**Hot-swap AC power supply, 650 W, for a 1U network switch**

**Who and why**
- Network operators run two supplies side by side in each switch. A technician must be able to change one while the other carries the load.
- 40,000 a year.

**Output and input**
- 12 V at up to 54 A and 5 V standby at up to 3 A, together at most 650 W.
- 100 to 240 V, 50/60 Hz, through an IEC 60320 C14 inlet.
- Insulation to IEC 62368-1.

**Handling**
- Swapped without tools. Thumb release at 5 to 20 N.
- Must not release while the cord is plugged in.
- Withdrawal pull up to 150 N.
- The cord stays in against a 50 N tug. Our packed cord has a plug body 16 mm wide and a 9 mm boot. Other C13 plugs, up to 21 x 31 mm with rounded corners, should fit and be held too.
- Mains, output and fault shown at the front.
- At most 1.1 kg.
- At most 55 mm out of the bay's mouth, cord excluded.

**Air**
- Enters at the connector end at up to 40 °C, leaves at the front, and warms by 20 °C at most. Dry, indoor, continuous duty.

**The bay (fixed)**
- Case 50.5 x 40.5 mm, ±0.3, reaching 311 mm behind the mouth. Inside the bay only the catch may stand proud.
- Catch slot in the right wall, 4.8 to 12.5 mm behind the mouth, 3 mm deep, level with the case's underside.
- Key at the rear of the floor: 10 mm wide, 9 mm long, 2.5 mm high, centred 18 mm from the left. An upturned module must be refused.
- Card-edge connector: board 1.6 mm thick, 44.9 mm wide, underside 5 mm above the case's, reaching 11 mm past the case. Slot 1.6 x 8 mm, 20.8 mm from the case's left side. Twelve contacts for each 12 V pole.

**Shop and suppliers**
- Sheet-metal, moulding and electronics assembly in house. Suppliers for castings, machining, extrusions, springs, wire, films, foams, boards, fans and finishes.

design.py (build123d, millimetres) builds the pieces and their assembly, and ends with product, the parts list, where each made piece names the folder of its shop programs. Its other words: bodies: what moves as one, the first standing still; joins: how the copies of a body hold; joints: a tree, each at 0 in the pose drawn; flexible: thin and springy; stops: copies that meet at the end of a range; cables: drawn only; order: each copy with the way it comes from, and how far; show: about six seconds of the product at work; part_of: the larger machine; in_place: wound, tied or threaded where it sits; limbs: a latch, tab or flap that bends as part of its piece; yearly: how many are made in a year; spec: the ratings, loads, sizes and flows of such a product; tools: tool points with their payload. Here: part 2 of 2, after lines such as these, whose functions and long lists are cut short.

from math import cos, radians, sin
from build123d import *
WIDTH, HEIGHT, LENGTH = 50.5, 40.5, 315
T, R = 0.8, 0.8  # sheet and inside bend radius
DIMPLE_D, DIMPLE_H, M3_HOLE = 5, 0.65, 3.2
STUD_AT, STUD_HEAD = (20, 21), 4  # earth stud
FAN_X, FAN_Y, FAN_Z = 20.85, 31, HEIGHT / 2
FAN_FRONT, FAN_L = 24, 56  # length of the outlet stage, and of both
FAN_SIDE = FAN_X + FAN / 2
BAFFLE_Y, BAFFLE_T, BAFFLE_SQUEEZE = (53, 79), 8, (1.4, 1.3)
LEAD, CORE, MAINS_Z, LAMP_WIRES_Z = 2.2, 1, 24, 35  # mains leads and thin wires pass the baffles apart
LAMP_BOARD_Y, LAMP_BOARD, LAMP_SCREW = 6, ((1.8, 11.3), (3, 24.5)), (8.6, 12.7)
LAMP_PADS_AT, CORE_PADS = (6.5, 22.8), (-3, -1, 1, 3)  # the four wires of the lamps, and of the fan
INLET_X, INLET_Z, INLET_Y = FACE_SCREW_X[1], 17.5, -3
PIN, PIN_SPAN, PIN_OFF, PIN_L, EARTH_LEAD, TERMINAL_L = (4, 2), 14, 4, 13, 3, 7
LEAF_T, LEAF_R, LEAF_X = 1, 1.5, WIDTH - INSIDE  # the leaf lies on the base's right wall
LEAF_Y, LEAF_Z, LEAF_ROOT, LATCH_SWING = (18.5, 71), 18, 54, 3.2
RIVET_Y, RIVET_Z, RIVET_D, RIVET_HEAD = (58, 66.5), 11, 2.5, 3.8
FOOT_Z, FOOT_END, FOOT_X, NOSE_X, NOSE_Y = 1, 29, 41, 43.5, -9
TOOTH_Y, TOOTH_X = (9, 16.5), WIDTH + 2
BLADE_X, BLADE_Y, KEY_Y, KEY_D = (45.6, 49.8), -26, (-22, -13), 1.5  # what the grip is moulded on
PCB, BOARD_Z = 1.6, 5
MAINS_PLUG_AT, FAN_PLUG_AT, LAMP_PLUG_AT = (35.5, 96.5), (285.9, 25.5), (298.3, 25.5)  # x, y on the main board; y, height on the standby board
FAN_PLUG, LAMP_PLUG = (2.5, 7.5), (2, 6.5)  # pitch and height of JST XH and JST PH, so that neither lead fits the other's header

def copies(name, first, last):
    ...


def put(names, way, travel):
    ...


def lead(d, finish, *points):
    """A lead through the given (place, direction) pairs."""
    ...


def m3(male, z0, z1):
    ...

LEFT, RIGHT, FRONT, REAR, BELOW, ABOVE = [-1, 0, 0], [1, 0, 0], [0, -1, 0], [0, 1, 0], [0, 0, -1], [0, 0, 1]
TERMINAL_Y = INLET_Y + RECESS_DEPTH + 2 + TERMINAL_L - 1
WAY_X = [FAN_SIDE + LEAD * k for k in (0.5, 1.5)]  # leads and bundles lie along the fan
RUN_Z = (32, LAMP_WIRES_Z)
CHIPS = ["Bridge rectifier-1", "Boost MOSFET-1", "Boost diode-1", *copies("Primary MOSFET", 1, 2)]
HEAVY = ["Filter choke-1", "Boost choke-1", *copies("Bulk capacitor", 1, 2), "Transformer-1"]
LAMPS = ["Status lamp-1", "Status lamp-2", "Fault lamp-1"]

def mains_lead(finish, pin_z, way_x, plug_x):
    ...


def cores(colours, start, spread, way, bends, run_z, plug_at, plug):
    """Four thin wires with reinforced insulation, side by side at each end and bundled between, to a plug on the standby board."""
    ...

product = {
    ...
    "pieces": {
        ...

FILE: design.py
        "Boost choke": {"bought": "powder-core choke 600 uH 8 A, 29 x 15", "finish": "copper", "grams": 55},
        "Bulk capacitor": {"bought": "snap-in electrolytic capacitor 180 uF 450 V 105 C, ripple 1.1 A, 25 x 25", "finish": "#20242c plastic", "grams": 19},
        "Transformer": {"bought": "resonant transformer PQ32/25 on a foot of 32 x 28, 16:1:1, 24 uH leakage, 120 uH magnetising, reinforced insulation, loss 6 W", "finish": "#d9b625 plastic", "grams": 85},

        "Header": {"bought": "right-angle pin header 1 x 10, 2.54", "finish": "black plastic", "grams": 0.8},
        # The machine screws carry a locking patch, and the chips lie on thermal grease
        "Chip screw": {"bought": "ISO7045 M3x8"},
        "Sink screw": {"bought": "ISO7045 M3x6"},
        "Board screw": {"bought": "ISO7045 M3x6"},
        "Handle screw": {"bought": "TAPPING 2.9x9.5"},
        "Lamp screw": {"bought": "TAPPING 2.2x6.5"},
        "Insert": {"bought": "INSERT M3x4"},
        "Earth nut": {"bought": "ISO4032 M3"},
        "Side screw": {"bought": "thin-sheet flush screw M3 x 4, undercut head 4.6 x 0.6, cross recess", "material": "steel", "finish": "zinc steel", "threads": m3(True, -0.6, -4)},
        "Face screw": {"bought": "thin-sheet flush screw M3 x 5, undercut head 6 x 0.65, cross recess", "material": "steel", "finish": "nickel", "threads": m3(True, -DIMPLE_H, -5)},
        "Standoff": {"bought": "swage standoff M3 x 5", "material": "steel", "finish": "zinc steel", "threads": m3(False, BOARD_Z, 0)},
        "Earth stud": {"bought": "thin-sheet clinch stud M3 x 6", "material": "steel", "finish": "zinc steel", "threads": m3(True, -1.5, -6)},
        "Toothed washer": {"bought": "toothed washer DIN 6797 M3", "material": "steel", "finish": "zinc steel"},
        "Earth lug": {"bought": "crimp ring terminal M3", "material": "copper", "finish": "tin"},
        "Rivet": {"bought": "countersunk rivet 2.5 x 1.8, as set", "material": "steel", "finish": "zinc steel"},
    },
    "bodies": {"case": ["Base-1"], "outlet rotor": ["Outlet impeller-1"], "intake rotor": ["Intake impeller-1"]},
    "joins": [
        *[[name, "Base-1", "stake"] for name in copies("Standoff", 1, 6)],
        ["Earth stud-1", "Base-1", "press"],  # self-clinching
        *[[name, "Faceplate-1", "press"] for name in copies("Insert", 1, 3)],  # knurled and set with heat
        *[[rivet, name, "stake"] for rivet in copies("Rivet", 1, 2) for name in ("Base-1", "Latch-1")],
        ["Latch grip-1", "Latch-1", "overmould"],
        ["Inlet-1", "Faceplate-1", "snap"],
        ["Roof liner-1", "Cover-1", "glue"],  # self-adhesive
        *[[name, "Fan-1", "glue"] for name in copies("Baffle", 1, 2)],  # a bead of silicone on the cut edge
        *[[name, "Main board-1", "solder"] for name in CHIPS + HEAVY + copies("Header", 1, 5)],
        *[[name, "Main board-1", "glue"] for name in HEAVY],  # silicone under the heavy parts
        *[[name, "Control board-1", "solder"] for name in copies("Header", 1, 2)],
        *[[name, "Standby board-1", "solder"] for name in copies("Header", 3, 5)],
        *[[name, "Lamp board-1", "solder"] for name in LAMPS],
    ],
    "joints": [
        {"name": "outlet fan", "type": "hinge", "on": "case", "moves": "outlet rotor", "at": [FAN_X, FAN_Y, FAN_Z], "axis": FRONT},
        {"name": "intake fan", "type": "hinge", "on": "case", "moves": "intake rotor", "at": [FAN_X, FAN_Y, FAN_Z], "axis": REAR},
    ],
    # The leaf bends all the way from its foot to the first rivet; with its set, the thumb needs about 12 N
    "limbs": [{"name": "latch", "of": "Latch-1", "box": [[FOOT_X - 1, BLADE_Y - 1, 0], [TOOTH_X + 1, LEAF_ROOT, LEAF_Z + 1]],
               "at": [LEAF_X - LEAF_T / 2, LEAF_ROOT, RIVET_Z], "axis": BELOW, "range": [0, LATCH_SWING], "with": ["Latch grip-1"]}],
    "stops": [{"joint": "latch", "at": LATCH_SWING, "between": ["latch", "Faceplate-1"]}],
    # The leads are soldered and sleeved at the inlet, and end in crimp housings on the boards' plugs
    "cables": [
        mains_lead("brown rubber", INLET_Z - PIN_SPAN / 2, WAY_X[0], MAINS_PLUG_AT[0]),  # line is the lower pin, and goes to the fuse
        mains_lead("blue rubber", INLET_Z + PIN_SPAN / 2, WAY_X[1], MAINS_PLUG_AT[0] + 7.9),
        lead(LEAD, "green rubber", ((INLET_X - PIN_OFF / 2, TERMINAL_Y, INLET_Z), REAR), ((INLET_X - 7, FAN_Y - 4, INLET_Z + 4), LEFT),
             ((STUD_AT[0] + 3, STUD_AT[1], INLET_Z), BELOW), ((INLET_X - 2, STUD_AT[1] + 2, 6), BELOW), ((STUD_AT[0] + 10.5, STUD_AT[1], T + 2.2), LEFT)),  # slack, so that it parts last
        *cores("red black yellow blue", (FAN_SIDE, BAFFLE_Y[1] - 12, LAMP_WIRES_Z - 4), REAR, RIGHT,
               [(WAY_X[1], y, LAMP_WIRES_Z) for y in (BAFFLE_Y[1] - 2, FAN_Y + FAN_L)], RUN_Z[1], FAN_PLUG_AT, FAN_PLUG),
        *cores("red orange green white", (LAMP_PADS_AT[0], LAMP_BOARD_Y + PCB, LAMP_PADS_AT[1]), RIGHT, REAR,
               [(12, 17, 35), (WAY_X[1], FAN_Y - 2, 36), *[(WAY_X[0], y, LAMP_WIRES_Z) for y in (BAFFLE_Y[0] - 2, FAN_Y + FAN_L)]], RUN_Z[0], LAMP_PLUG_AT, LAMP_PLUG),
    ],

    "order": [
        {"put": ["Base-1"]},
        put(copies("Standoff", 1, 6), ABOVE, 40), put(["Earth stud-1"], BELOW, 8),
        put(["Latch-1", "Latch grip-1"], ABOVE, 40),
        put(copies("Rivet", 1, 2), RIGHT, 5),
        put(["Liner-1"], ABOVE, 40),
        {"group": "pfc", "steps": [{"put": ["PFC heat sink-1"]}, put(CHIPS[:3], RIGHT, 10), put(copies("Chip screw", 1, 3), RIGHT, 12)]},
        {"group": "llc", "steps": [{"put": ["LLC heat sink-1"]}, put(CHIPS[3:], RIGHT, 10), put(copies("Chip screw", 4, 5), RIGHT, 12)]},
        {"group": "control", "steps": [{"put": ["Control board-1"]}, put(copies("Header", 1, 2), LEFT, 8)]},
        {"group": "standby", "steps": [{"put": ["Standby board-1"]}, put(["Header-3", "Header-4"], LEFT, 8), put(["Header-5"], LEFT, 8)]},
        {"group": "power", "steps": [
            {"put": ["Main board-1"]}, put(["@pfc"], ABOVE, 10), put(["@llc"], ABOVE, 10), put(copies("Sink screw", 1, 4), BELOW, 10),
            put(HEAVY, ABOVE, 40), put(["@control"], ABOVE, 40), put(["@standby"], ABOVE, 40)]},
        put(["@power"], ABOVE, 45),
        put(copies("Board screw", 1, 6), ABOVE, 40),
        {"group": "lamps", "steps": [{"put": ["Lamp board-1"]}, put(LAMPS, FRONT, 8)]},
        {"group": "face", "steps": [
            {"put": ["Faceplate-1"]}, put(copies("Insert", 1, 2), ABOVE, 8), put(["Insert-3"], BELOW, 8),
            put(["Handle-1"], FRONT, 10), put(copies("Handle screw", 1, 2), REAR, 20),
            put(["Inlet-1", "Inlet pin-1", "Inlet pin-2", "Inlet earth pin-1"], FRONT, 35),
            put(["@lamps"], REAR, 12), put(["Lamp screw-1"], REAR, 12)]},
        put(["@face"], ABOVE, 45),
        put(["Face screw-3"], BELOW, 8),
        *[put([name], ABOVE, 40) for name in ("Toothed washer-1", "Earth lug-1", "Toothed washer-2", "Earth nut-1")],
        put(["Fan-1", "Outlet impeller-1", "Intake impeller-1"], ABOVE, 45),
        put(copies("Baffle", 1, 2), ABOVE, 45),  # slipped onto the leads first
        {"group": "lid", "steps": [
            {"put": ["Cover-1"]}, put(["Roof liner-1"], BELOW, 40), put(["Rear panel-1"], REAR, 15), put(["Side screw-6"], LEFT, 8), put(["Side screw-7"], RIGHT, 8)]},
        put(["@lid"], ABOVE, 45),
        put(copies("Face screw", 1, 2), ABOVE, 8), put(copies("Side screw", 1, 3), LEFT, 8), put(copies("Side screw", 4, 5), RIGHT, 8),
        {"put": ["Cord strap-1"], "in_place": "opened"},  # threaded through its eye, then closed
    ],
    "show": [
        {"move": {"latch": LATCH_SWING}, "seconds": 0.7}, {"move": {"latch": 0}, "seconds": 0.4},
        {"light": True, "seconds": 0.5},
        {"move": {"outlet fan": 1440, "intake fan": 1800}, "seconds": 2.2, "steady": True},
    ],

    "spec": {
        "size": [None, None, HEIGHT], "volts": 230, "watts": 650,  # it takes 100 to 240 V; the watts are its output
        "mates": [["Inlet-1", "C14"], ["Fan-1", "fan 40"]],
        "swap": {"pull": FRONT, "grip": "Handle-1", "release": "latch", "tools": False},
        "live": {"PFC heat sink-1": 340, "LLC heat sink-1": 340},  # tied to the primary's return
        "air": {"in": REAR, "watts": 70, "rise": 15},  # the loss at 100 V, where it is largest
        "loads": [{"on": "Handle-1", "newtons": 150, "way": FRONT}, {"on": "Inlet-1", "newtons": 50, "way": FRONT}],
    },
}
